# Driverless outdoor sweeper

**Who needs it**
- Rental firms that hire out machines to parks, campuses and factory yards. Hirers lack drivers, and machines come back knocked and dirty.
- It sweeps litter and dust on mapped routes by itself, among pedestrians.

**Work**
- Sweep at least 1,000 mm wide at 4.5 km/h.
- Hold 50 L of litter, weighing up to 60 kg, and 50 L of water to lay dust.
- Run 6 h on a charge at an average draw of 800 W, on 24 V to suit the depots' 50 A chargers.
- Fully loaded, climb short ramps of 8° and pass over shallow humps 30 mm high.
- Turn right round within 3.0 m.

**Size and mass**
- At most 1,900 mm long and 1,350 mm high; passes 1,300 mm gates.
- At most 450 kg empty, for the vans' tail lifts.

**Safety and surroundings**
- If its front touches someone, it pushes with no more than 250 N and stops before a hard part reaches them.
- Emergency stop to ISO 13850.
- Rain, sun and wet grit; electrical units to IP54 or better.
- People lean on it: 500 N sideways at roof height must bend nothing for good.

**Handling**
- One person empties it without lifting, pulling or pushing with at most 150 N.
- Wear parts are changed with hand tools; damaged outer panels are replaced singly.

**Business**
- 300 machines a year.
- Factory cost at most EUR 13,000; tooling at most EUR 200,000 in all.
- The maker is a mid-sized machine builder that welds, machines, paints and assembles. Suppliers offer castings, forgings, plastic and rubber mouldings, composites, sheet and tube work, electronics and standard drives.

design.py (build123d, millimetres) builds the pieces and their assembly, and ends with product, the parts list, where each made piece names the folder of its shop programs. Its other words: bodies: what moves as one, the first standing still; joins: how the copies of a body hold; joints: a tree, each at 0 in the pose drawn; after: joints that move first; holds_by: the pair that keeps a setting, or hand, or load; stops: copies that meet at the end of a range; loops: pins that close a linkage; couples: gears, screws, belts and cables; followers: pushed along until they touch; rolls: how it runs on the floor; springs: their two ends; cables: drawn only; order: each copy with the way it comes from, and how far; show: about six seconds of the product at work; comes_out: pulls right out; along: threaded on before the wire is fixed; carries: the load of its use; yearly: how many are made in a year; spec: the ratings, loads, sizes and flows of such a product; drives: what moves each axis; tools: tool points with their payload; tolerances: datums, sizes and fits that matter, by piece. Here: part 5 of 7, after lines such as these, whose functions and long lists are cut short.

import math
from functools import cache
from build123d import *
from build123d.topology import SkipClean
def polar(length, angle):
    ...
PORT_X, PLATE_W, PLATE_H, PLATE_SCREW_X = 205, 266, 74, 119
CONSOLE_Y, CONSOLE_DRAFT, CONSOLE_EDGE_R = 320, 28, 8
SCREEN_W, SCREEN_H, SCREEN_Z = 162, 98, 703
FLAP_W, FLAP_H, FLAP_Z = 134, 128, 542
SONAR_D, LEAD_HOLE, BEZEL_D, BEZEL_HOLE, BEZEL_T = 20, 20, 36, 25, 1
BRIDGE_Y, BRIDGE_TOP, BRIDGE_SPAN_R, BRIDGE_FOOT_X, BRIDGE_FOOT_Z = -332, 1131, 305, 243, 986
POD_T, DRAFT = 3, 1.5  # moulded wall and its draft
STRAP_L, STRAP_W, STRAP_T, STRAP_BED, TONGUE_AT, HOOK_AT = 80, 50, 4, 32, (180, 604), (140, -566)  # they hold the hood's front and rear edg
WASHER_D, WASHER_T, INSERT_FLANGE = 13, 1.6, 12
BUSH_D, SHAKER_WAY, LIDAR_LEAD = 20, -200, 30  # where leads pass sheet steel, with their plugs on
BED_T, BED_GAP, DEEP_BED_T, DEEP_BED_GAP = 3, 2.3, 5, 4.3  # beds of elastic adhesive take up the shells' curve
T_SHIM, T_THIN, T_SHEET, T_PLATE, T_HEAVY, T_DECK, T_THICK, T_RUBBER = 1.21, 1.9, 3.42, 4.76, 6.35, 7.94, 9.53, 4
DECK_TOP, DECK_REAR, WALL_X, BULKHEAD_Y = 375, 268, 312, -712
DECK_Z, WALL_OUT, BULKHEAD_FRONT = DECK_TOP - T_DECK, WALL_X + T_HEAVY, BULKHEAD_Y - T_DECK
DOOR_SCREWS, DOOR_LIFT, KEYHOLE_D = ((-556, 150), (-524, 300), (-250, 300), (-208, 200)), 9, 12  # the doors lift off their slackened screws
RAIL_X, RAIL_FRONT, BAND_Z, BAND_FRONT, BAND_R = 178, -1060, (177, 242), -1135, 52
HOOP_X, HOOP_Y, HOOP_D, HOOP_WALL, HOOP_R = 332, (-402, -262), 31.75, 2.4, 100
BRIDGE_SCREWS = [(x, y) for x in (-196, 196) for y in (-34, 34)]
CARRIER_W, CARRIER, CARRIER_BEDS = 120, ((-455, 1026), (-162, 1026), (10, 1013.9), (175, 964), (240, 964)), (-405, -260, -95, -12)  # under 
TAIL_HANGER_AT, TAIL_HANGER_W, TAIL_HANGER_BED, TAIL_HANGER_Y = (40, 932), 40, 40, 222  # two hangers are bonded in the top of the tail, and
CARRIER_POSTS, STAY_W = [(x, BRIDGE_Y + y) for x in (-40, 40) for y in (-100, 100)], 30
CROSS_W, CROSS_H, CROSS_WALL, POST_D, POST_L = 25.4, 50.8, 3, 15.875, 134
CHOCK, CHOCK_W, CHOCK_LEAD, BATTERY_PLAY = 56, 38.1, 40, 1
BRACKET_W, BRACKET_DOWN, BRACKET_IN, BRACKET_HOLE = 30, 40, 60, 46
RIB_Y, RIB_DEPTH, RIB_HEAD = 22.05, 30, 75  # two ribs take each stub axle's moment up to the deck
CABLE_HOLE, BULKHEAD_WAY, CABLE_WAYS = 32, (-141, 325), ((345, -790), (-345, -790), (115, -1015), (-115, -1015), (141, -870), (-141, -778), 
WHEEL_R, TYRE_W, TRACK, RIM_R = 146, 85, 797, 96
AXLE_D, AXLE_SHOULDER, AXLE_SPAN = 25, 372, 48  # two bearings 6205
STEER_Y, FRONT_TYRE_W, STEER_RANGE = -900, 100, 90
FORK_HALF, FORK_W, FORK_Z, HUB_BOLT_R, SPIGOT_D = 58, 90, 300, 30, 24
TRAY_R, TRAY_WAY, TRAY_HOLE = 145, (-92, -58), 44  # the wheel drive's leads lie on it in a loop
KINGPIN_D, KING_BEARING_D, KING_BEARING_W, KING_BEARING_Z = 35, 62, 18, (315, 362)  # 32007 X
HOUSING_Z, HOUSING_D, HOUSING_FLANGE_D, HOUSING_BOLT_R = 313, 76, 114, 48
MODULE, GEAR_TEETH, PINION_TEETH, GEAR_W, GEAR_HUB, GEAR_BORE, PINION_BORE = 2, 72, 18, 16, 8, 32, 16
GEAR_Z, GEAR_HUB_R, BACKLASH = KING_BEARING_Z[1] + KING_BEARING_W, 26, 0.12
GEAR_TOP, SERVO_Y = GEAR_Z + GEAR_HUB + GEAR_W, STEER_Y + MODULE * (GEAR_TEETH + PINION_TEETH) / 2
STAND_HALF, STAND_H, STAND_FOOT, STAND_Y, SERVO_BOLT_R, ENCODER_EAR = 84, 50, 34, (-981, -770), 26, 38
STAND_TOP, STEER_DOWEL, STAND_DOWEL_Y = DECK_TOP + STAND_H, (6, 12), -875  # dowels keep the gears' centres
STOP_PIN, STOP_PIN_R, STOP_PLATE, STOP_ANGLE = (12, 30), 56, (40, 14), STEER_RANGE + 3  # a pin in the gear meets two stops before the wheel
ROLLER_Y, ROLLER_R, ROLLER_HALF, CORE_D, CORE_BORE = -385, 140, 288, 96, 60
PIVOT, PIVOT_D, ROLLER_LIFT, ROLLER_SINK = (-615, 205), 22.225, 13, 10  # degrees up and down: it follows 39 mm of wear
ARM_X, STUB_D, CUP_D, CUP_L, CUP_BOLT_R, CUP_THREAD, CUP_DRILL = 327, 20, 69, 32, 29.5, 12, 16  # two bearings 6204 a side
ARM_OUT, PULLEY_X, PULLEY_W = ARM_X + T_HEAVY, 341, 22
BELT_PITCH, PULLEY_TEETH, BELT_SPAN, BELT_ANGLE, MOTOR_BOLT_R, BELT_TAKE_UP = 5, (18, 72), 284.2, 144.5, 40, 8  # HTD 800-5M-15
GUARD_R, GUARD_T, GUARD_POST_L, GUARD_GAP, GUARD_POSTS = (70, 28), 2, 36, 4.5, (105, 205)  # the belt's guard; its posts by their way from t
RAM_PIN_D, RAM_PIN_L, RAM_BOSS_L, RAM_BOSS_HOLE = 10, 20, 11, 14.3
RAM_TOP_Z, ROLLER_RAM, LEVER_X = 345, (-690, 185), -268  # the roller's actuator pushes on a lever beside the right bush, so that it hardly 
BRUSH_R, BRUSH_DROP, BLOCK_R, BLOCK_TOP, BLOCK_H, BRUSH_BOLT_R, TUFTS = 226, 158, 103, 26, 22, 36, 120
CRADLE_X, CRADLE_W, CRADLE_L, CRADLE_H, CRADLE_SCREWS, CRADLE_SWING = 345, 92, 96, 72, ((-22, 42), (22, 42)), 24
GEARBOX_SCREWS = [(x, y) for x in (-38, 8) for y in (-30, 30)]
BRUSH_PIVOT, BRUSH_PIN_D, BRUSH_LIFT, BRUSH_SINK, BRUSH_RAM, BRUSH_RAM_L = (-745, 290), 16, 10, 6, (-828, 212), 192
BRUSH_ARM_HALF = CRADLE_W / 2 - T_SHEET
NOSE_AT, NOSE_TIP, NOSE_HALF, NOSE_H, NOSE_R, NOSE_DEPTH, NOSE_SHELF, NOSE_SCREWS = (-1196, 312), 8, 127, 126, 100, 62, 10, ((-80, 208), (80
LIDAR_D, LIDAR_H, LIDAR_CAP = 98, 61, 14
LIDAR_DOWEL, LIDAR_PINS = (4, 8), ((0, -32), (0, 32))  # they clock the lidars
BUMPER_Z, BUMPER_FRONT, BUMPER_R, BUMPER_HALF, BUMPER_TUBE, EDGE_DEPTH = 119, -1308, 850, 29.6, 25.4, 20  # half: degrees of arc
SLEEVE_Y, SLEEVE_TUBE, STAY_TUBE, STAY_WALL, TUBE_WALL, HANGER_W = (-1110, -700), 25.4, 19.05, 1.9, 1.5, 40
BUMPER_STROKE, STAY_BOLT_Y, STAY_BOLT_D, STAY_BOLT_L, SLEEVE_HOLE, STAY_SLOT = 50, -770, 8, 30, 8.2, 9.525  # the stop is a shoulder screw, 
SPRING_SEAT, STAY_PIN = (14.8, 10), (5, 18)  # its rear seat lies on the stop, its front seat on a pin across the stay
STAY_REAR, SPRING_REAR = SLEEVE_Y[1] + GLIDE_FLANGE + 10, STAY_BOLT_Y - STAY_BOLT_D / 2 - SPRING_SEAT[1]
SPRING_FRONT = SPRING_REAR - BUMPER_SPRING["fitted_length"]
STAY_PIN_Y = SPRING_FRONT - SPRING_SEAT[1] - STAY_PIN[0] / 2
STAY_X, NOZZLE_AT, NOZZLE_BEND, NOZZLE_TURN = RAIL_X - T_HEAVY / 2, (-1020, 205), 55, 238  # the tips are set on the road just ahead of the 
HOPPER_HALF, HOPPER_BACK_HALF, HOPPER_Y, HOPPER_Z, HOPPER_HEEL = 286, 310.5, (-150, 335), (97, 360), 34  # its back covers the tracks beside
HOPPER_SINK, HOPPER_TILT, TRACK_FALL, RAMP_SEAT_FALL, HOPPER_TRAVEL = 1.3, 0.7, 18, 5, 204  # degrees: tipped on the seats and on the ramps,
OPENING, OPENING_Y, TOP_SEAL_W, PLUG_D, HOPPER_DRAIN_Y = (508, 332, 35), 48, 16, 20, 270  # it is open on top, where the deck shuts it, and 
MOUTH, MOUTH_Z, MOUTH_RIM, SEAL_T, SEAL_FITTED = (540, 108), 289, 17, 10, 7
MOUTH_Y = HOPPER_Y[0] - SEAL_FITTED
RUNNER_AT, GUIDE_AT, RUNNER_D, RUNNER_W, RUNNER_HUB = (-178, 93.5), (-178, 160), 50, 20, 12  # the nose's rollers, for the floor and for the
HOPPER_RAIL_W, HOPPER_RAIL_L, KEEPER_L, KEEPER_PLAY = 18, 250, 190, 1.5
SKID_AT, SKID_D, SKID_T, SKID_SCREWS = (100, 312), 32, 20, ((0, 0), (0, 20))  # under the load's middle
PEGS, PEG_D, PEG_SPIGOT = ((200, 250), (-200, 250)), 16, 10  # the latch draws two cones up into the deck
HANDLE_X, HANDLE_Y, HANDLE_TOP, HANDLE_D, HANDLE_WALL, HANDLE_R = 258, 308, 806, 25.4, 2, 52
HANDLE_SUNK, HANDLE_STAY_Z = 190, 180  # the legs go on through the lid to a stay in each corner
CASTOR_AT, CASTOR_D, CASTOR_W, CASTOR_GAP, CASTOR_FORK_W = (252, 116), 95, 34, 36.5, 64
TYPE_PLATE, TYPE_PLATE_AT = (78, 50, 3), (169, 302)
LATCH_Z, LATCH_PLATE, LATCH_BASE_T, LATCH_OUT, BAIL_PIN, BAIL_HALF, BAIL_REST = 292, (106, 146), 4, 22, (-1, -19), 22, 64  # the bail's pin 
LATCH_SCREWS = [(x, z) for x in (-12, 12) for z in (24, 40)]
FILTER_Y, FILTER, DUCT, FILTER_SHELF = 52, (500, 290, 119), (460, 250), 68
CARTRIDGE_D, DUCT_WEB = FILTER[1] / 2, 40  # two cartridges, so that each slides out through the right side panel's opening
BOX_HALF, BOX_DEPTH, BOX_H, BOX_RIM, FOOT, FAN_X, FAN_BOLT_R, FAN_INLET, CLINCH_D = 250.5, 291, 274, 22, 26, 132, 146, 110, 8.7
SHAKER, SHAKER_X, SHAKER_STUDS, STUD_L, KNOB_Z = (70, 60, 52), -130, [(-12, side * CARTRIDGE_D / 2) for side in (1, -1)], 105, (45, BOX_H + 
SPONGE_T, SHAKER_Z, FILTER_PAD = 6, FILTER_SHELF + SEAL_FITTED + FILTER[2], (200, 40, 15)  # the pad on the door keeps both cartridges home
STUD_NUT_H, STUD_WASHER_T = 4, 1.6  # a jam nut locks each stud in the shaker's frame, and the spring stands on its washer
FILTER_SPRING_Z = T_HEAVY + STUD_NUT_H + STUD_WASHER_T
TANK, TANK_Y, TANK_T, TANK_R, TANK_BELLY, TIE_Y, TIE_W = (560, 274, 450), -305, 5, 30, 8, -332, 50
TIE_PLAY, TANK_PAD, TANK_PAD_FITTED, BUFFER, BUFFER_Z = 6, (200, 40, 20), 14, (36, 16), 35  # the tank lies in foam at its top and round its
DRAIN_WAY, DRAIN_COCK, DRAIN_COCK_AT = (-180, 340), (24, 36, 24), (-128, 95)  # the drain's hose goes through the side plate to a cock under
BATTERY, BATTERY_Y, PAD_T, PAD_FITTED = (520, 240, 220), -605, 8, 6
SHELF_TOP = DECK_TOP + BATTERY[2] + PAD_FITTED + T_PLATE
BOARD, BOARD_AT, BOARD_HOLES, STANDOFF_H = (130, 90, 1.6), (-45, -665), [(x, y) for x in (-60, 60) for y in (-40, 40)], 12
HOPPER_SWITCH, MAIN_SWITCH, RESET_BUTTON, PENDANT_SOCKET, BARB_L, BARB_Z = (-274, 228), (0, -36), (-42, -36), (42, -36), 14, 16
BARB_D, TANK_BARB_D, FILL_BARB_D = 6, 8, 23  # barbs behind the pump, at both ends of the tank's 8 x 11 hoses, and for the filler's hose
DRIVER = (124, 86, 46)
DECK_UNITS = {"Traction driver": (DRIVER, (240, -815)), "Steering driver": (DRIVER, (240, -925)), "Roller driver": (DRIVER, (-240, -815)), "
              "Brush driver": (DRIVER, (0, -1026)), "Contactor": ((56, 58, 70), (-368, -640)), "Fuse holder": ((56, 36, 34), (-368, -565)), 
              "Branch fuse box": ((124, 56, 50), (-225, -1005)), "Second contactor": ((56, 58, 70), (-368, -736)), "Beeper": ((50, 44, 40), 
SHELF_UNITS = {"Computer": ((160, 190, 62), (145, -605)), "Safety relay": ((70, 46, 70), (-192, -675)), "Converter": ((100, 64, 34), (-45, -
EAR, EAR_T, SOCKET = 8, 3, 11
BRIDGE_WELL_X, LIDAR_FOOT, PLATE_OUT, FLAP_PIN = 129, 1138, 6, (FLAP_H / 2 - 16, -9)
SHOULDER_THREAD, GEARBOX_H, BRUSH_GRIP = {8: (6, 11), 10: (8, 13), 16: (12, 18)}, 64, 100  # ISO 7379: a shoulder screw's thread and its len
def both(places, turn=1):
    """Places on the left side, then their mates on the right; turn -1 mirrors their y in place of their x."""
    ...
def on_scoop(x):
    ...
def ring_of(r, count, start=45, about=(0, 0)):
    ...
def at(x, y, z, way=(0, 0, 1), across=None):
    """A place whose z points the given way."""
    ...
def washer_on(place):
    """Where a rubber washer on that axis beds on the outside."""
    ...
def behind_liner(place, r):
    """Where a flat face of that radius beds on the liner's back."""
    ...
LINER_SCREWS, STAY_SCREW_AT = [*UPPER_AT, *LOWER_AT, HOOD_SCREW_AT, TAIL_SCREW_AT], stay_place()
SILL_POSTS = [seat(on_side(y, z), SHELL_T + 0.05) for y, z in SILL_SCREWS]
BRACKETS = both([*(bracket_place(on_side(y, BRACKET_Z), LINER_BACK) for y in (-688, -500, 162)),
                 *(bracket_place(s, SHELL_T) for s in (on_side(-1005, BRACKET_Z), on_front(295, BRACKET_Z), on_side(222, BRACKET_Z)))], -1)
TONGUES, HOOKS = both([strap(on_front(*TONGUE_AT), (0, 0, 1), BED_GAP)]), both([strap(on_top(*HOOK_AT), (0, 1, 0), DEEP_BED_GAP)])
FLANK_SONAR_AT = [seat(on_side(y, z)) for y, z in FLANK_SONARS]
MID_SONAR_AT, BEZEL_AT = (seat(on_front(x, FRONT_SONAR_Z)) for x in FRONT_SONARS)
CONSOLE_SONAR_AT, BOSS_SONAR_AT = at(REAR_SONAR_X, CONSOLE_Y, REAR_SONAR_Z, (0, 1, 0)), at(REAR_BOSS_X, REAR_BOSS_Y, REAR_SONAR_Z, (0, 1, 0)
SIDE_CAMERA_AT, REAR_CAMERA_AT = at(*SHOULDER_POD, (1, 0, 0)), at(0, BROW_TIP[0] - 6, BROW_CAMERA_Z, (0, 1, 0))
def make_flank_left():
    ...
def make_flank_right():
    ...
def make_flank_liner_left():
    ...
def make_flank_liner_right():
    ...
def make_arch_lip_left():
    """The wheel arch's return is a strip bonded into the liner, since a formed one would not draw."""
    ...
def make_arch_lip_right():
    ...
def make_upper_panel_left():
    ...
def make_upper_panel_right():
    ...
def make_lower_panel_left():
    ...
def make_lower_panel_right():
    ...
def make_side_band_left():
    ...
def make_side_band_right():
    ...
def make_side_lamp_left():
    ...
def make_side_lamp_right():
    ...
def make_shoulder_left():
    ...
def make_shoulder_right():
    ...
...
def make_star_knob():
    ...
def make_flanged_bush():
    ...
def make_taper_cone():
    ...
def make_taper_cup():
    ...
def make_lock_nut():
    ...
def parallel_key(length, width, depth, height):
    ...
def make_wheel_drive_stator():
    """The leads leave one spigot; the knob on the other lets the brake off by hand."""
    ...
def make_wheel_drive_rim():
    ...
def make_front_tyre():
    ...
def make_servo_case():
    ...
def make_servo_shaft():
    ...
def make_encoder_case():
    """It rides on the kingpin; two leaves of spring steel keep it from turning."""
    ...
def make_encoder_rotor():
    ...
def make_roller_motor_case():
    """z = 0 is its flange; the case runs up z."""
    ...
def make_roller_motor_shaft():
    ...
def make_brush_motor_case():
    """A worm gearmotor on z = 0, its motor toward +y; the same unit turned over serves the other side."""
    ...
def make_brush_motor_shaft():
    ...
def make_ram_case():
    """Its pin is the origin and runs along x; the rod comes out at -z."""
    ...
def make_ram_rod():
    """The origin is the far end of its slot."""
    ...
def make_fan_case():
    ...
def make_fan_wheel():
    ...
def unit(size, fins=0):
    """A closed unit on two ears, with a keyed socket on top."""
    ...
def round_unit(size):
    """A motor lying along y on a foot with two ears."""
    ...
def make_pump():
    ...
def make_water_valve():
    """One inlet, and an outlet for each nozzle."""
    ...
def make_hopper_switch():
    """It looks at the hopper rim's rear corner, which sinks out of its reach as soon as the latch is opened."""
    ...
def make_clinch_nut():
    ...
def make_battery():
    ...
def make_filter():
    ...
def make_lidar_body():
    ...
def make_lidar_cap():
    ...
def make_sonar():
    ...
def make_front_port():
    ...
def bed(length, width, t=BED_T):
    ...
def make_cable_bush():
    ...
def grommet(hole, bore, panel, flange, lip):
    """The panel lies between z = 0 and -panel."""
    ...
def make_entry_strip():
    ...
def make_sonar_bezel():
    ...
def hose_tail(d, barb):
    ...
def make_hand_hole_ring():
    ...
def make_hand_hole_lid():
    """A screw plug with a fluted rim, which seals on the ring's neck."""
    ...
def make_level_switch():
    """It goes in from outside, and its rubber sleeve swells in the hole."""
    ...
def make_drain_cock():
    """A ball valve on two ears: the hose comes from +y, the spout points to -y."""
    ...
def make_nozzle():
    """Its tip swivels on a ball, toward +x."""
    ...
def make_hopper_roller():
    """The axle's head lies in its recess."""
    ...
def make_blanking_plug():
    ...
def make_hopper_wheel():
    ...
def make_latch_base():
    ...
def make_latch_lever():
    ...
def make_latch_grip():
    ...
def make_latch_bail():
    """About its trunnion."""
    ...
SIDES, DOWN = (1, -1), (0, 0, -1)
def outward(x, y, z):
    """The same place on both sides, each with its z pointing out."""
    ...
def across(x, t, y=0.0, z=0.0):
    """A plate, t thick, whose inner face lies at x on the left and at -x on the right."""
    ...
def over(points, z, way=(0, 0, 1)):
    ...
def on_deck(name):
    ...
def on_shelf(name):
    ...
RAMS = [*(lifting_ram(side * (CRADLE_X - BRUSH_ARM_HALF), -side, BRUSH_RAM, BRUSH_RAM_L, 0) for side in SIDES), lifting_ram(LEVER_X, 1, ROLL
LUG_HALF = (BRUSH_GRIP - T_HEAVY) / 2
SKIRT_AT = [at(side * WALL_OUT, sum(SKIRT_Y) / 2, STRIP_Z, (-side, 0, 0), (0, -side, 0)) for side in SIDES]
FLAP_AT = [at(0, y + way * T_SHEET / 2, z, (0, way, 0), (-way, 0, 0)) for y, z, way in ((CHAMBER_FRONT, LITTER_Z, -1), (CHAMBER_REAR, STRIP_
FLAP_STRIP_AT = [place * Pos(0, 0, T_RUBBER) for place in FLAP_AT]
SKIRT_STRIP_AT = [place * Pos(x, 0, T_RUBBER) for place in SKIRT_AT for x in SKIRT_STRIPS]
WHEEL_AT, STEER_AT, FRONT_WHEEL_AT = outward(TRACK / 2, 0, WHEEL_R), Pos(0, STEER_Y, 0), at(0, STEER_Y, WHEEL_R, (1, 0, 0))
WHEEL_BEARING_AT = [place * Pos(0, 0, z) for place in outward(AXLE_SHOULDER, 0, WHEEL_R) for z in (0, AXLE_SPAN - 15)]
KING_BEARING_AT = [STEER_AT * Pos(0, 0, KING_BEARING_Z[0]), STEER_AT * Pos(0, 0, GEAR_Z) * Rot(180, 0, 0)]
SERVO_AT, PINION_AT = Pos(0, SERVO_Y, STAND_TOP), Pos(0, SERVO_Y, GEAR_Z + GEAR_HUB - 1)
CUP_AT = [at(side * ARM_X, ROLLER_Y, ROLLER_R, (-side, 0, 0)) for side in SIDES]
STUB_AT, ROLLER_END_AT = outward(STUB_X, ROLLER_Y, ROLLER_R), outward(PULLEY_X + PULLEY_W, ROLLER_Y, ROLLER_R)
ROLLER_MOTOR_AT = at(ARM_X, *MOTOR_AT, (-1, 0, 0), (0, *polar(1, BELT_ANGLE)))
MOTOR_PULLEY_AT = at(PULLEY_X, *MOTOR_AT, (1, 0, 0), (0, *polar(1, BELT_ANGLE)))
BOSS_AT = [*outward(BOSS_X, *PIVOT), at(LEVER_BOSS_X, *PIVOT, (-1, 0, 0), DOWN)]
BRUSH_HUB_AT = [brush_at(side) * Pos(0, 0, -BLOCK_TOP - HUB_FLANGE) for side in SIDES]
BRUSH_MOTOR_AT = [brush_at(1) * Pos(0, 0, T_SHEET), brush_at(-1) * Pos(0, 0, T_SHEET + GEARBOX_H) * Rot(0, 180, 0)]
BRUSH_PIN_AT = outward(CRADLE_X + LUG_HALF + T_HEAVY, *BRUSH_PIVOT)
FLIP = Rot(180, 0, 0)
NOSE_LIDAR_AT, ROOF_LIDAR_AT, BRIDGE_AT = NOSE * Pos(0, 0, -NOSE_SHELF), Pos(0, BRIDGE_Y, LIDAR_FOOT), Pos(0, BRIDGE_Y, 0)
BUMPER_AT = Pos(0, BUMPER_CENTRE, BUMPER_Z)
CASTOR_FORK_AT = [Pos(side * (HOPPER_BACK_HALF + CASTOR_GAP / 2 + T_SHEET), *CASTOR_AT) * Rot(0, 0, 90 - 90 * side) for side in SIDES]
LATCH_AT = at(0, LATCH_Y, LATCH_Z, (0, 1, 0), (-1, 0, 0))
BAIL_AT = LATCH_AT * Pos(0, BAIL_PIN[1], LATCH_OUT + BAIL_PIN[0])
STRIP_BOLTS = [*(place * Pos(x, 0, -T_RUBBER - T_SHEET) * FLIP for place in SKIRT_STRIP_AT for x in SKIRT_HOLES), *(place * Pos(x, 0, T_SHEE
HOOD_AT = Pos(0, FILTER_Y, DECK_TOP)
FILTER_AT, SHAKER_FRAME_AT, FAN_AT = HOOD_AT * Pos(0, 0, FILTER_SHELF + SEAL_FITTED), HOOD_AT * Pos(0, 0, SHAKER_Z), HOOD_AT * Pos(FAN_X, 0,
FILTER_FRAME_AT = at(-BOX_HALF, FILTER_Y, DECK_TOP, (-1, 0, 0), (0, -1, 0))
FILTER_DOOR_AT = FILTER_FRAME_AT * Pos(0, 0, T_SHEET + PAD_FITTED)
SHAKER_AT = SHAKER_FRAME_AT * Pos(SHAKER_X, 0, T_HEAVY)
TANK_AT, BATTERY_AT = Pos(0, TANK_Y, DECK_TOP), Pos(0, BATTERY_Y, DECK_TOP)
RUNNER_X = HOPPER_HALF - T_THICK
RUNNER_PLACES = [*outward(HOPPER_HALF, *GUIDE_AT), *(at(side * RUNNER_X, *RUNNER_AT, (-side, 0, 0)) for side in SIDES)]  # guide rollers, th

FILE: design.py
TRACK_AT = [place * Rot(-TRACK_FALL, 0, 0) for place in across(WALL_X - 0.1 - HOPPER_RAIL_W, HOPPER_RAIL_W, *GUIDE_AT)]
TRACK_WAY = Vector(0, *polar(1, -TRACK_FALL))
SKID_PLACES = [at(side * HOPPER_HALF, *SKID_AT, (side, 0, 0), (0, side, 0)) for side in SIDES]
PLUG_AT = [at(0, HOPPER_DRAIN_Y, HOPPER_Z[0] + T_THIN), at(-WALL_OUT, *DRAIN_WAY, (-1, 0, 0))]
TRAY_AT, NOZZLE_PLACES = STEER_AT * Pos(0, 0, FORK_Z + T_THICK), [at(side * RAIL_X, *NOZZLE_AT, (side, 0, 0), (0, *polar(1, NOZZLE_TURN))) for side in SIDES]
FORK_FACES = (FORK_HALF + T_THICK, -FORK_HALF - T_SHIM - T_THICK)
STAY_WASHER_T = 2
STAY_BOLT_AT = outward(STAY_X + SLEEVE_TUBE / 2 + STAY_WASHER_T, STAY_BOLT_Y, BUMPER_Z)
BOARD_Z = SHELF_TOP - T_PLATE + STANDOFF_H
BOARD_SCREWS = [(BOARD_AT[0] + x, BOARD_AT[1] + y) for x, y in BOARD_HOLES]
SCREEN_AT, HATCH_AT = (at(0, CONSOLE_Y, z, (0, 1, 0), (-1, 0, 0)) for z in (SCREEN_Z, FLAP_Z))
PLATE_AT = on_scoop(0) * Pos(0, 0, PLATE_OUT)
INSERT_AT = both([behind_liner(place, INSERT_FLANGE / 2) for place in LINER_SCREWS])
PANEL_SCREWS = both([washer_on(place) for place in (*LINER_SCREWS, STAY_SCREW_AT, *SILL_POSTS)])
BUSH_AT = [at(BRIDGE_SCREWS[-1][0], BRIDGE_Y, BRIDGE_FOOT_Z - T_PLATE, DOWN), HOOD_AT * Pos(SHAKER_WAY, 0, BOX_H), NOSE_LIDAR_AT * Pos(LIDAR_LEAD, 0, -T_PLATE) * FLIP]
SONAR_AT = both([*FLANK_SONAR_AT, MID_SONAR_AT, BEZEL_AT * Pos(0, 0, BEZEL_T - 0.2), CONSOLE_SONAR_AT, BOSS_SONAR_AT])
CAMERAS_AT = [*both([SIDE_CAMERA_AT]), REAR_CAMERA_AT]

UNIT_SCREWS = [*over([p for size, centre in DECK_UNITS.values() for p in ears(size, centre)], DECK_TOP + EAR_T), *(SHAKER_AT * Pos(*p, EAR_T) for p in ears(SHAKER)),
               *over([(ENCODER_EAR, STEER_Y), (-ENCODER_EAR, STEER_Y)], STAND_TOP + TETHER_T), *over([p for size, centre in SHELF_UNITS.values() for p in ears(size, centre)], SHELF_TOP + EAR_T)]
TANK_FOOT = [size / 2 - TANK_BELLY * (1 - 2 * BUFFER_Z / TANK[2]) + PAD_FITTED for size in TANK[:2]]
CHOCK_AT = [Pos(0, y, DECK_Z) * Rot(0, 0, angle) * Pos(half + T_THICK / 2, offset) for y, half, angles, offsets in (
    (TANK_Y, TANK_FOOT[1], (90, 270), (-150, 150)), (TANK_Y + 26, TANK_FOOT[0], (0, 180), (0,)), (BATTERY_Y, BATTERY[0] / 2 + BATTERY_PLAY, (0, 180), (0,))) for angle in angles for offset in offsets]
BUFFER_AT = [place * at(-T_THICK / 2, 0, DECK_TOP - DECK_Z + BUFFER_Z, (-1, 0, 0)) for place in CHOCK_AT[:6]]
CASTOR_NUT_AT = [at(side * HOPPER_BACK_HALF, *CASTOR_AT, (-side, 0, 0)) for side in SIDES]
COVER_AT, COCK_AT = Pos(*BOARD_AT, SHELF_TOP), at(WALL_OUT, *DRAIN_COCK_AT, (1, 0, 0))
MAIN_SWITCH_AT, *BUTTON_AT = (HATCH_AT * Pos(*p, BOX_FACE - BOX_DEEP + POD_T) for p in (MAIN_SWITCH, RESET_BUTTON, PENDANT_SOCKET))
GUARD_POST_AT = [*(GUARD_AT * Pos(x, 0) for x in GUARD_POSTS), *(COVER_AT * Pos(*p) for p in COVER_POSTS)]
WAY_AT = [*over(CABLE_WAYS, DECK_TOP), at(BULKHEAD_WAY[0], BULKHEAD_FRONT, BULKHEAD_WAY[1], (0, -1, 0))]
HERE = Location()

if __name__ == "__main__":
    assembly = Compound(children=[
        Pos(0, 0, DECK_Z) * make_deck(),  # Deck-1
        *[place * make_side_plate() for place in across(WALL_X, T_HEAVY)],  # Side plate
        Pos(0, BULKHEAD_Y, 0) * make_bulkhead(),  # Bulkhead-1
        at(-WALL_X, DECK_REAR - CROSS_W / 2, DECK_TOP + CROSS_H / 2, (1, 0, 0)) * make_cross_member(),  # Cross member-1
        HERE * make_chamber_front(),  # Chamber front-1
        HERE * make_chamber_rear(),  # Chamber rear-1
        Pos(0, MOUTH_Y, 0) * make_mouth_frame(),  # Mouth frame-1
        *[place * make_nose_rail() for place in across(RAIL_X - T_HEAVY, T_HEAVY)],  # Nose rail
        HERE * make_nose_band(),  # Nose band-1
        *[at(side * STAY_X, SLEEVE_Y[0], BUMPER_Z, (0, 1, 0)) * make_bumper_sleeve() for side in SIDES],  # Bumper sleeve
        *[place * make_hopper_rail() for place in TRACK_AT],  # Hopper rail
        *[place * Pos(0, 5 - RUNNER_D / 2, RUNNER_D / 2 + KEEPER_PLAY) * make_hopper_keeper() for place in TRACK_AT],  # Hopper keeper
        HERE * make_hopper_ramp_left(),  # Hopper ramp left-1
        HERE * make_hopper_ramp_right(),  # Hopper ramp right-1
        *[place * make_tapped_post() for place in both(SILL_POSTS)],  # Tapped post
        *[place * make_stub_axle() for place in outward(WALL_OUT, 0, WHEEL_R)],  # Stub axle
        *[Pos(side * WALL_OUT, y + T_HEAVY * (side > 0)) * Rot(0, 0, 90 - 90 * side) * make_axle_rib() for side in SIDES for y in (RIB_Y, -RIB_Y - T_HEAVY)],  # Axle rib
        *[Pos(0, y, DECK_Z) * make_hoop() for y in HOOP_Y],  # Hoop
        *[place * make_flank_stay() for place in both([behind_liner(STAY_SCREW_AT, STAY_W / 2)])],  # Flank stay
        Pos(0, BRIDGE_Y, BRIDGE_FOOT_Z - T_PLATE) * make_roof_plate(),  # Roof plate-1
        *[ram["lug"] * make_actuator_lug() for ram in RAMS],  # Actuator lug
        *[place * at(0, 0, 0, (1, 0, 0), DOWN) * make_pivot_lug() for place in across(CRADLE_X + LUG_HALF, T_HEAVY, *BRUSH_PIVOT)],  # Pivot lug
        *[place * at(0, 0, 0, (1, 0, 0), DOWN) * make_tapped_pivot_lug() for place in across(CRADLE_X - LUG_HALF - T_THICK, T_THICK, *BRUSH_PIVOT)],  # Tapped pivot lug
        HERE * make_latch_hook(),  # Latch hook-1
        Pos(-T_PLATE / 2, 0, 0) * make_hook_rib(),  # Hook rib-1
        *[place * make_chock() for place in CHOCK_AT],  # Chock

        *[place * make_chamber_door() for place in across(WALL_OUT, T_SHEET)],  # Chamber door
        *[place * screw("ISO7380", 6, 10) for y, z in DOOR_SCREWS for place in outward(WALL_OUT + T_SHEET, y, z)],  # Door screw
        *[place * make_side_skirt() for place in SKIRT_AT],  # Side skirt
        *[place * make_skirt_strip() for place in SKIRT_STRIP_AT],  # Skirt strip
        FLAP_AT[0] * make_litter_flap(),  # Litter flap-1
        FLAP_AT[1] * make_chamber_flap(),  # Chamber flap-1
        *[place * make_clamp_strip() for place in FLAP_STRIP_AT],  # Clamp strip
        *[place * screw("ISO7380", 6, 20) for place in STRIP_BOLTS],  # Strip screw
        *[place * Pos(0, 0, -T_RUBBER - 2 * T_SHEET) * FLIP * nut(6, 10, 7) for place in STRIP_BOLTS],  # Strip nut

        *[place * make_rear_rim() for place in WHEEL_AT],  # Rear rim
        *[place * make_rear_tyre() for place in WHEEL_AT],  # Rear tyre
        *[place * bearing_ring(AXLE_D, 52, 15, True) for place in WHEEL_BEARING_AT],  # Wheel bearing inner
        *[place * bearing_ring(AXLE_D, 52, 15, False) for place in WHEEL_BEARING_AT],  # Wheel bearing outer
        *[place * make_wheel_spacer() for place in outward(AXLE_SHOULDER + 15, 0, WHEEL_R)],  # Wheel spacer
        *[place * ring(10.5, 30, 2.5) for place in outward(AXLE_SHOULDER + AXLE_SPAN, 0, WHEEL_R)],  # Axle washer
        *[place * screw("ISO4762", 10, 25) for place in outward(AXLE_SHOULDER + AXLE_SPAN + 2.5, 0, WHEEL_R)],  # Axle screw

        STEER_AT * Pos(0, 0, HOUSING_Z) * make_steering_housing(),  # Steering housing-1
        *[place * screw("ISO4762", 8, 20) for place in over(HOUSING_SCREWS, DECK_TOP)],  # Housing screw
        *[place * dowel(*STEER_DOWEL) for place in over(HOUSING_DOWELS, DECK_Z - STEER_DOWEL[1] / 2) + over(STAND_DOWELS, DECK_TOP + T_PLATE - STEER_DOWEL[1])],  # Steering dowel
        *[place * make_taper_cup() for place in KING_BEARING_AT],  # Kingpin bearing cup
        *[place * make_taper_cone() for place in KING_BEARING_AT],  # Kingpin bearing cone
        STEER_AT * Pos(0, 0, FORK_Z) * make_fork_top(),  # Fork top-1
        STEER_AT * Pos(0, 0, FORK_Z + T_THICK) * ring(KING_BEARING_D + 3, HOUSING_D - 2, 4.2),  # Kingpin seal-1
        *[at(x, STEER_Y, WHEEL_R, (1, 0, 0)) * make_fork_leg() for x in (FORK_HALF, FORK_FACES[1])],  # Fork leg
        at(-FORK_HALF, STEER_Y, WHEEL_R, (-1, 0, 0)) * make_fork_shim(),  # Fork shim-1
        TRAY_AT * make_lead_tray(),  # Lead tray-1
        TRAY_AT * Pos(*TRAY_WAY, T_THIN) * grommet(TRAY_HOLE, TRAY_HOLE - 6, T_THIN, 3, 0.6),  # Tray grommet-1
        STEER_AT * Pos(0, 0, FORK_Z) * make_kingpin(),  # Kingpin-1
        FRONT_WHEEL_AT * make_wheel_drive_stator(),  # Wheel drive stator-1
        FRONT_WHEEL_AT * make_wheel_drive_rim(),  # Wheel drive rim-1
        FRONT_WHEEL_AT * make_front_tyre(),  # Front tyre-1
        *[at(x, STEER_Y, WHEEL_R, (x, 0, 0)) * Pos(*p) * screw("ISO4762", 8, 25) for x in FORK_FACES for p in ring_of(HUB_BOLT_R, 4)],  # Wheel drive screw
        STEER_AT * Pos(0, 0, FORK_Z) * KING_KEY * parallel_key(*GEAR_KEY),  # Gear key-1
        STEER_AT * Pos(0, 0, GEAR_Z) * make_steering_gear(),  # Steering gear-1
        STEER_AT * Pos(0, -STOP_PIN_R, GEAR_Z + GEAR_HUB) * dowel(*STOP_PIN),  # Steering stop pin-1
        STEER_AT * Pos(0, 0, GEAR_TOP) * make_lock_nut(),  # Kingpin nut-1
        Pos(0, 0, DECK_TOP) * make_servo_stand(),  # Servo stand-1
        *[Pos(x, y, STAND_TOP - T_PLATE) * make_steering_stop() for x, y in STEER_STOPS],  # Steering stop
        *[Pos(0, y, DECK_TOP) * make_gear_guard() for y in (STAND_Y[1] - 1, STAND_Y[0] + 1 + T_SHEET)],  # Gear guard
        *[place * screw("ISO4762", 6, 12) for place in over(STAND_SCREWS, DECK_TOP + T_PLATE)],  # Stand screw
        SERVO_AT * make_servo_case(),  # Steering servo-1
        SERVO_AT * make_servo_shaft(),  # Steering servo shaft-1
        *[place * screw("ISO7380", 5, 12) for place in over(ring_of(SERVO_BOLT_R, 4, about=(0, SERVO_Y)), STAND_TOP - T_PLATE, DOWN)],  # Servo screw
        PINION_AT * make_steering_pinion(),  # Steering pinion-1
        STEER_AT * Pos(0, 0, STAND_TOP) * make_encoder_case(),  # Steering encoder-1
        STEER_AT * Pos(0, 0, STAND_TOP) * make_encoder_rotor(),  # Steering encoder rotor-1
        at(KING_FLAT[0] + 4.98, STEER_Y, STAND_TOP + COLLAR_Z, (1, 0, 0)) * make_set_screw(),  # Encoder set screw-1
        *[place * ring(6.4, 25, 1.5) for place in (PINION_AT * FLIP, *ROLLER_END_AT, *(hub * FLIP for hub in BRUSH_HUB_AT))],  # Shaft washer
        *[place * Pos(0, 0, 1.5) * screw("ISO7380", 6, 16) for place in (PINION_AT * FLIP, *ROLLER_END_AT, *(hub * FLIP for hub in BRUSH_HUB_AT))],  # Shaft screw

        *[place * make_pivot_bush() for place in outward(WALL_OUT, *PIVOT)],  # Pivot bush
        at(0, *PIVOT, (1, 0, 0)) * make_pivot_bar(),  # Pivot bar-1
        *[place * make_arm_boss() for place in BOSS_AT],  # Arm boss
        Pos(ARM_X, 0, 0) * make_drive_arm(),  # Drive arm-1
        Pos(ARM_OUT, 0, 0) * make_guard_back(),  # Guard back-1
        Pos(-ARM_OUT, 0, 0) * make_idler_arm(),  # Idler arm-1
        *[place * make_slot_cover() for place in across(ARM_X - T_SHEET, T_SHEET)],  # Slot cover
        Pos(LEVER_X - T_HEAVY, 0, 0) * make_lift_lever(),  # Lift lever-1
        *[place * at(BOSS_D / 2, 0, BOSS_BOLT, (1, 0, 0)) * screw("ISO7379", BOSS_HOLE, 30) for place in BOSS_AT],  # Boss bolt
        *[place * at(-BOSS_D / 2, 0, BOSS_BOLT, (-1, 0, 0)) * nut(6, 10, 7) for place in BOSS_AT],  # Boss nut
        *[place * make_bearing_cup() for place in CUP_AT],  # Bearing cup
        *[place * Pos(*p, -T_HEAVY) * FLIP * screw("ISO7380", 5, 16) for place in CUP_AT for p in ring_of(CUP_BOLT_R, 4)],  # Cup screw
        *[place * Pos(0, 0, z) * bearing_ring(STUB_D, 47, 14, True) for place in CUP_AT for z in (0, 14)],  # Roller bearing inner
        *[place * Pos(0, 0, z) * bearing_ring(STUB_D, 47, 14, False) for place in CUP_AT for z in (0, 14)],  # Roller bearing outer
        *[place * make_roller_stub() for place in STUB_AT],  # Roller stub
        at(0, ROLLER_Y, ROLLER_R, (1, 0, 0)) * make_roller_broom(),  # Roller broom-1
        at(ARM_X, ROLLER_Y, ROLLER_R, (1, 0, 0)) * make_pulley_spacer(),  # Pulley spacer-1
        at(-ARM_X, ROLLER_Y, ROLLER_R, (-1, 0, 0)) * make_idler_collar(),  # Idler collar-1
        at(PULLEY_X, ROLLER_Y, ROLLER_R, (1, 0, 0)) * make_roller_pulley(),  # Roller pulley-1
        STUB_AT[0] * STUB_KEY * parallel_key(*PULLEY_KEY),  # Pulley key-1
        ROLLER_MOTOR_AT * make_roller_motor_case(),  # Roller motor-1
        ROLLER_MOTOR_AT * make_roller_motor_shaft(),  # Roller motor shaft-1
        *[ROLLER_MOTOR_AT * Pos(*p, -T_HEAVY) * FLIP * screw("ISO7380", 6, 16) for p in ring_of(MOTOR_BOLT_R, 4)],  # Roller motor screw
        MOTOR_PULLEY_AT * make_motor_pulley(),  # Motor pulley-1
        MOTOR_PULLEY_AT * Pos(0, 0, PULLEY_W) * ring(4.3, 16, 1.2),  # Pulley washer-1
        MOTOR_PULLEY_AT * Pos(0, 0, PULLEY_W + 1.2) * screw("ISO7380", 4, 12),  # Pulley screw-1
        Pos(PULLEY_X + PULLEY_W / 2, 0, 0) * make_belt(),  # Belt-1
        *[place * ring(5.3, 12, GUARD_POST_L) for place in GUARD_POST_AT],  # Guard post
        GUARD_AT * make_belt_guard(),  # Belt guard-1
        *[place * Pos(0, 0, GUARD_POST_L + GUARD_T) * ring(5.3, 15, 1.2) for place in GUARD_POST_AT],  # Guard washer
        *[place * Pos(0, 0, GUARD_POST_L + GUARD_T + 1.2) * screw("ISO4762", 5, 45) for place in GUARD_POST_AT],  # Guard screw

        *[ram["eye"][1] * make_ram_case() for ram in RAMS],  # Lift actuator
        *[ram["rod"] * make_ram_rod() for ram in RAMS],  # Lift actuator rod
        *[place * make_actuator_boss() for ram in RAMS for place in ram["boss"]],  # Actuator boss
        *[place * screw("ISO7379", RAM_PIN_D, RAM_PIN_L) for ram in RAMS for place in ram["screw"]],  # Actuator pin

        *[Pos(side * CRADLE_X + x, 0, 0) * make_brush_arm() for side in SIDES for x in (BRUSH_ARM_HALF - T_HEAVY, -BRUSH_ARM_HALF)],  # Brush arm
        *[place * make_brush_pivot_tube() for place in outward(CRADLE_X - BRUSH_TUBE_L / 2, *BRUSH_PIVOT)],  # Brush pivot tube
        *[at(side * CRADLE_X + end * BRUSH_TUBE_L / 2, *BRUSH_PIVOT, (end, 0, 0)) * make_flanged_bush() for side in SIDES for end in SIDES],  # Brush bush
        *[place * screw("ISO7379", BRUSH_PIN_D, BRUSH_GRIP) for place in BRUSH_PIN_AT],  # Brush pin
        *[place * Pos(0, 0, -BRUSH_GRIP - T_THICK) * FLIP * nut(12, 18, 6) for place in BRUSH_PIN_AT],  # Brush pin nut
        *[cradle_at(side) * make_brush_cradle() for side in SIDES],  # Brush cradle
        *[cradle_at(side) * place * screw("ISO7380", 6, 10) for side in SIDES for y, z in CRADLE_SCREWS for place in outward(CRADLE_W / 2, y, z)],  # Cradle screw
        *[place * make_brush_motor_case() for place in BRUSH_MOTOR_AT],  # Brush motor
        *[brush_at(side) * Pos(0, 0, T_SHEET) * make_brush_motor_shaft() for side in SIDES],  # Brush motor shaft
        *[brush_at(side) * Pos(side * x, y) * FLIP * screw("ISO7380", 5, 12) for side in SIDES for x, y in GEARBOX_SCREWS],  # Brush motor screw
        *[place * make_brush_hub() for place in BRUSH_HUB_AT],  # Brush hub
        *[place * make_side_brush() for place in BRUSH_HUB_AT],  # Side brush
        *[place * Pos(*p, -6) * FLIP * screw("ISO7380", 6, 16) for place in BRUSH_HUB_AT for p in ring_of(BRUSH_BOLT_R, 3, 60)],  # Brush screw

        BUMPER_AT * make_bumper_bar(),  # Bumper bar-1
        BUMPER_AT * make_safety_edge(),  # Safety edge-1
        *[BUMPER_AT * Rot(0, 0, side * BUMPER_HALF) * at(0, -BAR_R, 0, (side, 0, 0)) * make_tube_plug() for side in SIDES],  # Bumper plug
        *[at(side * STAY_X, STAY_FRONT, BUMPER_Z, (0, 1, 0), (side, 0, 0)) * make_bumper_stay() for side in SIDES],  # Bumper stay
        *[at(side * STAY_X, y, BUMPER_Z, (0, way, 0)) * make_stay_glide() for y, way in zip(SLEEVE_Y, (-1, 1)) for side in SIDES],  # Stay glide
        *[place * ring(STAY_PIN[0] - 2, *STAY_PIN) for place in outward(STAY_X - STAY_PIN[1] / 2, STAY_PIN_Y, BUMPER_Z)],  # Stay pin
        *[at(side * STAY_X, y, BUMPER_Z, (0, way, 0)) * make_spring_seat() for y, way in ((SPRING_FRONT, -1), (SPRING_REAR, 1)) for side in SIDES],  # Spring seat
        *[at(side * STAY_X, SPRING_FRONT, BUMPER_Z, (0, 1, 0)) * make_bumper_spring() for side in SIDES],  # Bumper spring

        *[place * screw("ISO7379", STAY_BOLT_D, STAY_BOLT_L) for place in STAY_BOLT_AT],  # Bumper bolt
        *[place * Pos(0, 0, z) * ring(8.4, 24, STAY_WASHER_T) for z in (-STAY_WASHER_T, -STAY_BOLT_L) for place in STAY_BOLT_AT],  # Bumper washer
        *[place * Pos(0, 0, -STAY_BOLT_L) * FLIP * nut(6, 10, 7) for place in STAY_BOLT_AT],  # Bumper nut
        NOSE * make_nose_bracket(),  # Nose bracket-1
        NOSE * make_nose_cover(),  # Nose cover-1
        NOSE * make_nose_lid(),  # Nose lid-1
        *[at(x, BAND_FRONT + T_HEAVY, z, (0, 1, 0)) * screw("ISO4762", 8, 25) for x, z in NOSE_SCREWS],  # Nose screw
        *[at(x, BAND_FRONT - T_PLATE, z, (0, -1, 0)) * nut(8, 13, 9.2) for x, z in NOSE_SCREWS],  # Nose nut
        *[place * make_lidar_body() for place in (NOSE_LIDAR_AT, ROOF_LIDAR_AT)],  # Lidar
        *[place * Pos(0, 0, LIDAR_H - LIDAR_CAP) * make_lidar_cap() for place in (NOSE_LIDAR_AT, ROOF_LIDAR_AT)],  # Lidar cap
        NOSE_LIDAR_AT * Pos(0, 0, -T_PLATE) * FLIP * screw("ISO7380", 6, 12),  # Nose lidar screw-1
        *[NOSE_LIDAR_AT * Pos(*p, -LIDAR_DOWEL[1] / 2) * dowel(*LIDAR_DOWEL) for p in LIDAR_PINS],  # Lidar dowel
        ROOF_LIDAR_AT * Pos(0, 0, -POD_T) * FLIP * ring(6.4, 25, 1.5),  # Lidar washer-1
        ROOF_LIDAR_AT * Pos(0, 0, -POD_T - 1.5) * FLIP * screw("ISO7380", 6, 12),  # Roof lidar screw-1

        HERE * make_hopper_tub(),  # Hopper tub-1
        *[place * make_hopper_side() for place in across(HOPPER_HALF - T_THIN, T_THIN)],  # Hopper side
        Pos(0, 0, HOPPER_Z[1] - T_THIN) * make_hopper_lid(),  # Hopper lid-1
        Pos(*TYPE_PLATE_AT, HOPPER_Z[1]) * make_type_plate(),  # Type plate-1
        *[place * make_hopper_peg() for place in over(PEGS, HOPPER_Z[1])],  # Hopper peg
        *[place * make_hopper_roller_lug() for place in across(RUNNER_X, T_THICK, *RUNNER_AT)],  # Hopper roller lug
        *[place * make_hopper_roller() for place in RUNNER_PLACES],  # Hopper roller
        *[place * Pos(0, 0, RUNNER_HUB) * screw("ISO7379", RAM_PIN_D, RUNNER_HUB) for place in RUNNER_PLACES],  # Hopper roller axle
        *[place * make_hopper_skid() for place in SKID_PLACES],  # Hopper skid
        *[place * Pos(0, 0, -T_THIN - T_SHEET) * make_skid_backing() for place in SKID_PLACES],  # Skid backing
        *[place * Pos(*p, -T_THIN - T_SHEET) * FLIP * screw("ISO7380", 6, 20) for place in SKID_PLACES for p in SKID_SCREWS],  # Skid screw
        *[place * make_blanking_plug() for place in PLUG_AT],  # Blanking plug
        Pos(0, HANDLE_Y, HOPPER_Z[1]) * make_hopper_handle(),  # Hopper handle-1
        *[Pos(side * HANDLE_X, HANDLE_Y, HANDLE_STAY_Z) * Rot(0, 90 - 90 * side, 0) * make_handle_stay() for side in SIDES],  # Handle stay
        *[place * make_hopper_wheel_fork() for place in CASTOR_FORK_AT],  # Hopper wheel fork
        *[place * make_hopper_wheel_pad() for place in CASTOR_FORK_AT],  # Hopper wheel pad
        *[place * at(0, 0, 0, (1, 0, 0)) * make_hopper_wheel() for place in CASTOR_FORK_AT],  # Hopper wheel
        *[place * at(40 - CASTOR_GAP / 2, 0, 0, (1, 0, 0)) * screw("ISO7379", 10, 40) for place in CASTOR_FORK_AT],  # Hopper wheel axle
        *[place * nut(8, 13, 6.8) for place in CASTOR_NUT_AT],  # Hopper wheel nut
        LATCH_AT * Pos(0, 0, -T_PLATE) * make_latch_plate(),  # Latch plate-1
        LATCH_AT * make_latch_base(),  # Latch base-1
        LATCH_AT * make_latch_lever(),  # Latch lever-1
        LATCH_AT * make_latch_grip(),  # Latch grip-1
        BAIL_AT * make_latch_bail(),  # Latch bail-1
        *[LATCH_AT * Pos(*p, LATCH_BASE_T) * screw("ISO7380", 4, 8) for p in LATCH_SCREWS],  # Latch screw
        at(0, MOUTH_Y, MOUTH_Z, (0, 1, 0)) * make_mouth_seal(),  # Mouth seal-1
        Pos(0, OPENING_Y, DECK_Z) * make_hopper_seal(),  # Hopper seal-1
        HOOD_AT * Pos(0, 0, FILTER_SHELF + SEAL_T) * make_duct_seal(),  # Duct seal-1

        Pos(*HOPPER_SWITCH, HOPPER_Z[1] + 2.5) * make_hopper_switch(),  # Hopper switch-1
        *[Pos(*HOPPER_SWITCH, z) * nut(12, 17, 4) for z in (DECK_Z - 4, DECK_TOP)],  # Hopper switch nut
        *[FILTER_AT * Pos(0, side * CARTRIDGE_D / 2) * make_filter() for side in SIDES],  # Filter
        SHAKER_FRAME_AT * make_shaker_frame(),  # Shaker frame-1
        *[SHAKER_FRAME_AT * Pos(*p, STUD_L) * make_stud() for p in SHAKER_STUDS],  # Shaker stud
        *[SHAKER_FRAME_AT * Pos(*p, T_HEAVY) * nut(8, 13, STUD_NUT_H) for p in SHAKER_STUDS],  # Stud nut
        *[SHAKER_FRAME_AT * Pos(*p, T_HEAVY + STUD_NUT_H) * ring(8.4, 16, STUD_WASHER_T) for p in SHAKER_STUDS],  # Stud washer
        *[SHAKER_FRAME_AT * Pos(*p, FILTER_SPRING_Z) * make_filter_spring() for p in SHAKER_STUDS],  # Filter spring
        *[HOOD_AT * Pos(*p, BOX_H) * ring(8, 25, SPONGE_T) for p in SHAKER_STUDS],  # Sponge washer
        *[HOOD_AT * Pos(*p, BOX_H + SPONGE_T - 1.5) * make_wing_nut() for p in SHAKER_STUDS],  # Wing nut
        SHAKER_AT * round_unit(SHAKER),  # Shaker-1
        HOOD_AT * make_filter_hood(),  # Filter hood-1
        HOOD_AT * make_filter_wall(),  # Filter wall-1
        HOOD_AT * Pos(0, 0, FILTER_SHELF - T_SHEET) * make_filter_shelf(),  # Filter shelf-1
        HOOD_AT * Pos(BOX_HALF, 0, 0) * make_filter_end(),  # Filter end-1
        FILTER_FRAME_AT * make_filter_frame(),  # Filter frame-1
        *[FILTER_FRAME_AT * Pos(0, z) * FLIP * make_clinch_nut() for z in KNOB_Z],  # Door nut
        FILTER_DOOR_AT * Pos(0, 0, -PAD_T) * make_door_gasket(),  # Door gasket-1
        FILTER_DOOR_AT * make_filter_door(),  # Filter door-1
        FILTER_DOOR_AT * Pos(0, SHAKER_Z - FILTER[2] / 2, -FILTER_PAD[2]) * make_filter_pad(),  # Filter pad-1
        *[FILTER_DOOR_AT * Pos(0, z, T_SHEET) * make_star_knob() for z in KNOB_Z],  # Star knob
        *[place * screw("ISO7380", 6, 10) for place in over([*BOX_SCREWS, *TIE_SCREWS, *SHELF_SCREWS, *BRACKET_SCREWS], DECK_TOP + T_SHEET)],  # Deck screw
        FAN_AT * make_fan_case(),  # Fan-1
        FAN_AT * make_fan_wheel(),  # Fan wheel-1
        *[FAN_AT * Pos(*p, EAR_T) * screw("ISO7380", 6, 12) for p in FAN_SCREWS],  # Fan screw
        *[FAN_AT * Pos(*p, -T_SHEET) * FLIP * make_clinch_nut() for p in FAN_SCREWS],  # Fan nut
        TANK_AT * make_water_tank(),  # Water tank-1
        TANK_AT * TANK_PORTS[0] * hose_tail(TANK_PORT_D[0], FILL_BARB_D),  # Tank inlet-1
        TANK_AT * TANK_PORTS[1] * hose_tail(TANK_PORT_D[1], TANK_BARB_D),  # Tank outlet-1
        TANK_AT * TANK_PORTS[2] * hose_tail(TANK_PORT_D[2], TANK_BARB_D),  # Tank outlet-2
        TANK_AT * TANK_PORTS[3] * hose_tail(TANK_PORT_D[3], TANK_BARB_D),  # Tank outlet-3
        TANK_AT * TANK_PORTS[4] * make_level_switch(),  # Level switch-1
        TANK_AT * HAND_HOLE_AT * make_hand_hole_ring(),  # Hand hole ring-1
        TANK_AT * HAND_HOLE_AT * make_hand_hole_lid(),  # Hand hole lid-1
        at(WALL_OUT, *DRAIN_WAY, (1, 0, 0)) * grommet(PLUG_D, 12, T_HEAVY, 3, 0.6),  # Hose grommet-1
        COCK_AT * make_drain_cock(),  # Drain cock-1
        *[COCK_AT * Pos(*p, EAR_T) * screw("ISO7380", 4, 8) for p in ears(DRAIN_COCK)],  # Cock screw
        Pos(0, TIE_Y, DECK_TOP) * make_tank_tie(),  # Tank tie-1
        *[Pos(side * TANK[0] / 5, TIE_Y, DECK_TOP + TANK[2] + TANK_PAD_FITTED - TANK_PAD[2]) * make_tank_pad() for side in SIDES],  # Tank pad
        *[place * make_tank_buffer() for place in BUFFER_AT],  # Tank buffer
        on_deck("Pump") * make_pump(),  # Pump-1
        on_deck("Water valve") * make_water_valve(),  # Water valve-1
        *[place * make_nozzle() for place in NOZZLE_PLACES],  # Nozzle

        BATTERY_AT * make_battery(),  # Battery-1
        Pos(0, 0, SHELF_TOP - T_PLATE) * make_shelf(),  # Shelf-1
        *[BATTERY_AT * Rot(0, 0, angle) * make_shelf_leg() for angle in (0, 180)],  # Shelf leg
        *[BATTERY_AT * Pos(side * (BATTERY[0] / 2 - 36), 0, BATTERY[2] + PAD_FITTED - PAD_T) * make_foam_pad() for side in SIDES],  # Foam pad
        on_deck("Traction driver") * unit(DRIVER, 9),  # Traction driver-1
        on_deck("Steering driver") * unit(DRIVER, 9),  # Steering driver-1
        on_deck("Roller driver") * unit(DRIVER, 9),  # Roller driver-1
        on_deck("Fan driver") * unit(DRIVER, 9),  # Fan driver-1
        on_deck("Brush driver") * unit(DRIVER, 9),  # Brush driver-1
        on_deck("Contactor") * unit(DECK_UNITS["Contactor"][0]),  # Contactor-1
        on_deck("Second contactor") * unit(DECK_UNITS["Second contactor"][0]),  # Second contactor-1
        on_deck("Beeper") * unit(DECK_UNITS["Beeper"][0]),  # Beeper-1
        on_deck("Fuse holder") * unit(DECK_UNITS["Fuse holder"][0]),  # Fuse holder-1
        on_deck("Branch fuse box") * unit(DECK_UNITS["Branch fuse box"][0]),  # Branch fuse box-1
        on_shelf("Computer") * unit(SHELF_UNITS["Computer"][0], 14),  # Computer-1
        on_shelf("Safety relay") * unit(SHELF_UNITS["Safety relay"][0]),  # Safety relay-1
        on_shelf("Converter") * unit(SHELF_UNITS["Converter"][0], 8),  # Converter-1
        on_shelf("Router") * unit(SHELF_UNITS["Router"][0]),  # Router-1
        *[place * screw("ISO7380", 4, 8) for place in UNIT_SCREWS],  # Unit screw
        *[place * ring(3, 4.2, STANDOFF_H) for place in over(BOARD_SCREWS, SHELF_TOP - T_PLATE)],  # Standoff
        Pos(*BOARD_AT, BOARD_Z) * make_control_board(),  # Control board-1
        *[place * screw("ISO7380", 3, 6) for place in over(BOARD_SCREWS, BOARD_Z + BOARD[2])],  # Board screw
        COVER_AT * make_cover_gasket(),  # Cover gasket-1
        COVER_AT * make_board_cover(),  # Board cover-1
        *[COVER_AT * Pos(*p, GUARD_POST_L + GUARD_T) * make_entry_strip() for p in ENTRIES],  # Cover grommet
        *[place * grommet(CABLE_HOLE, CABLE_HOLE - 6, T_DECK, 3, 0.6) for place in WAY_AT],  # Deck grommet

        *[place * make_body_bracket() for place in BRACKETS],  # Body bracket
        *[place * at(0, 0, -BRACKET_DOWN / 2 - 2, (0, -1, 0)) * bed(BRACKET_W - 2, BRACKET_DOWN - 10) for place in BRACKETS],  # Bracket bond
        HERE * make_flank_left(),  # Flank left-1
        HERE * make_flank_right(),  # Flank right-1
        HERE * make_flank_liner_left(),  # Flank liner left-1
        HERE * make_flank_liner_right(),  # Flank liner right-1
        HERE * make_arch_lip_left(),  # Arch lip left-1
        HERE * make_arch_lip_right(),  # Arch lip right-1
        *[place * make_flanged_insert() for place in INSERT_AT],  # Liner insert
        HERE * make_upper_panel_left(),  # Upper panel left-1
        HERE * make_upper_panel_right(),  # Upper panel right-1
        HERE * make_lower_panel_left(),  # Lower panel left-1
        HERE * make_lower_panel_right(),  # Lower panel right-1
        HERE * make_shoulder_left(),  # Shoulder left-1
        HERE * make_shoulder_right(),  # Shoulder right-1
        HERE * make_roof_hatch(),  # Roof hatch-1
        BAND_PLAN.location * make_roof(),  # Roof-1
        HERE * make_roof_liner(),  # Roof liner-1
        HERE * make_roof_carrier(),  # Roof carrier-1
        *[on_carrier(y) * bed(CARRIER_W - 20, 20, DEEP_BED_T) for y in CARRIER_BEDS],  # Carrier bond
        *[place * make_carrier_post() for place in over(CARRIER_POSTS, BRIDGE_FOOT_Z)],  # Carrier post
        *[place * screw("ISO4762", 6, 16) for place in over(CARRIER_POSTS, BRIDGE_FOOT_Z - T_PLATE, DOWN)],  # Carrier screw
        BAND_PLAN.location * make_hood(),  # Hood-1
        BAND_PLAN.location * make_fascia(),  # Fascia-1
        HERE * make_tail(),  # Tail-1
        *[Pos(x, 0, 0) * make_tail_hanger() for x, y in TAIL_HANGER_SCREWS],  # Tail hanger
        *[place * bed(TAIL_HANGER_BED, TAIL_HANGER_W - 2, DEEP_BED_T) for place in TAIL_HANGERS],  # Hanger bond
        *[place * screw("ISO7380", 6, 10) for place in over(TAIL_HANGER_SCREWS, TAIL_HANGER_Z, DOWN)],  # Hanger screw
        HERE * make_side_band_left(),  # Side band left-1
        HERE * make_side_band_right(),  # Side band right-1
        HERE * make_front_band(),  # Front band-1
        HERE * make_front_lens_left(),  # Front lens left-1
        HERE * make_front_lens_right(),  # Front lens right-1
        HERE * make_tail_lens(),  # Tail lens-1
        HERE * make_tail_lens_left(),  # Tail lens left-1
        HERE * make_tail_lens_right(),  # Tail lens right-1
        HERE * make_side_lamp_left(),  # Side lamp left-1
        HERE * make_side_lamp_right(),  # Side lamp right-1
        HERE * make_front_lamp(),  # Front lamp-1
        HERE * make_front_indicator_left(),  # Front indicator left-1
        HERE * make_front_indicator_right(),  # Front indicator right-1
        HERE * make_tail_lamp(),  # Tail lamp-1
        HERE * make_rear_indicator_left(),  # Rear indicator left-1
        HERE * make_rear_indicator_right(),  # Rear indicator right-1
        *[place * ring(6.2, WASHER_D, WASHER_T) for place in PANEL_SCREWS],  # Panel washer
        *[place * Pos(0, 0, WASHER_T) * screw("ISO7380", 6, 16) for place in PANEL_SCREWS],  # Panel screw
        *[place * make_cable_bush() for place in BUSH_AT],  # Cable bush
        *[place * make_seam_strap() for place in TONGUES + HOOKS],  # Seam strap
        *[place * Pos((STRAP_BED - STRAP_L) / 2 + 1, 0) * bed(STRAP_BED, STRAP_W - 4) for place in TONGUES],  # Strap bond
        *[place * Pos((STRAP_BED - STRAP_L) / 2 + 1, 0) * bed(STRAP_BED, STRAP_W - 4, DEEP_BED_T) for place in HOOKS],  # Hook bond
        *[place * make_sonar() for place in SONAR_AT],  # Sonar
        *[place * make_sonar_bezel() for place in both([BEZEL_AT])],  # Sonar bezel
        *[on_scoop(side * PORT_X) * make_front_port() for side in SIDES],  # Long-range sonar
        on_scoop(0) * make_plate_holder(),  # Plate holder-1
        PLATE_AT * make_number_plate(),  # Number plate-1
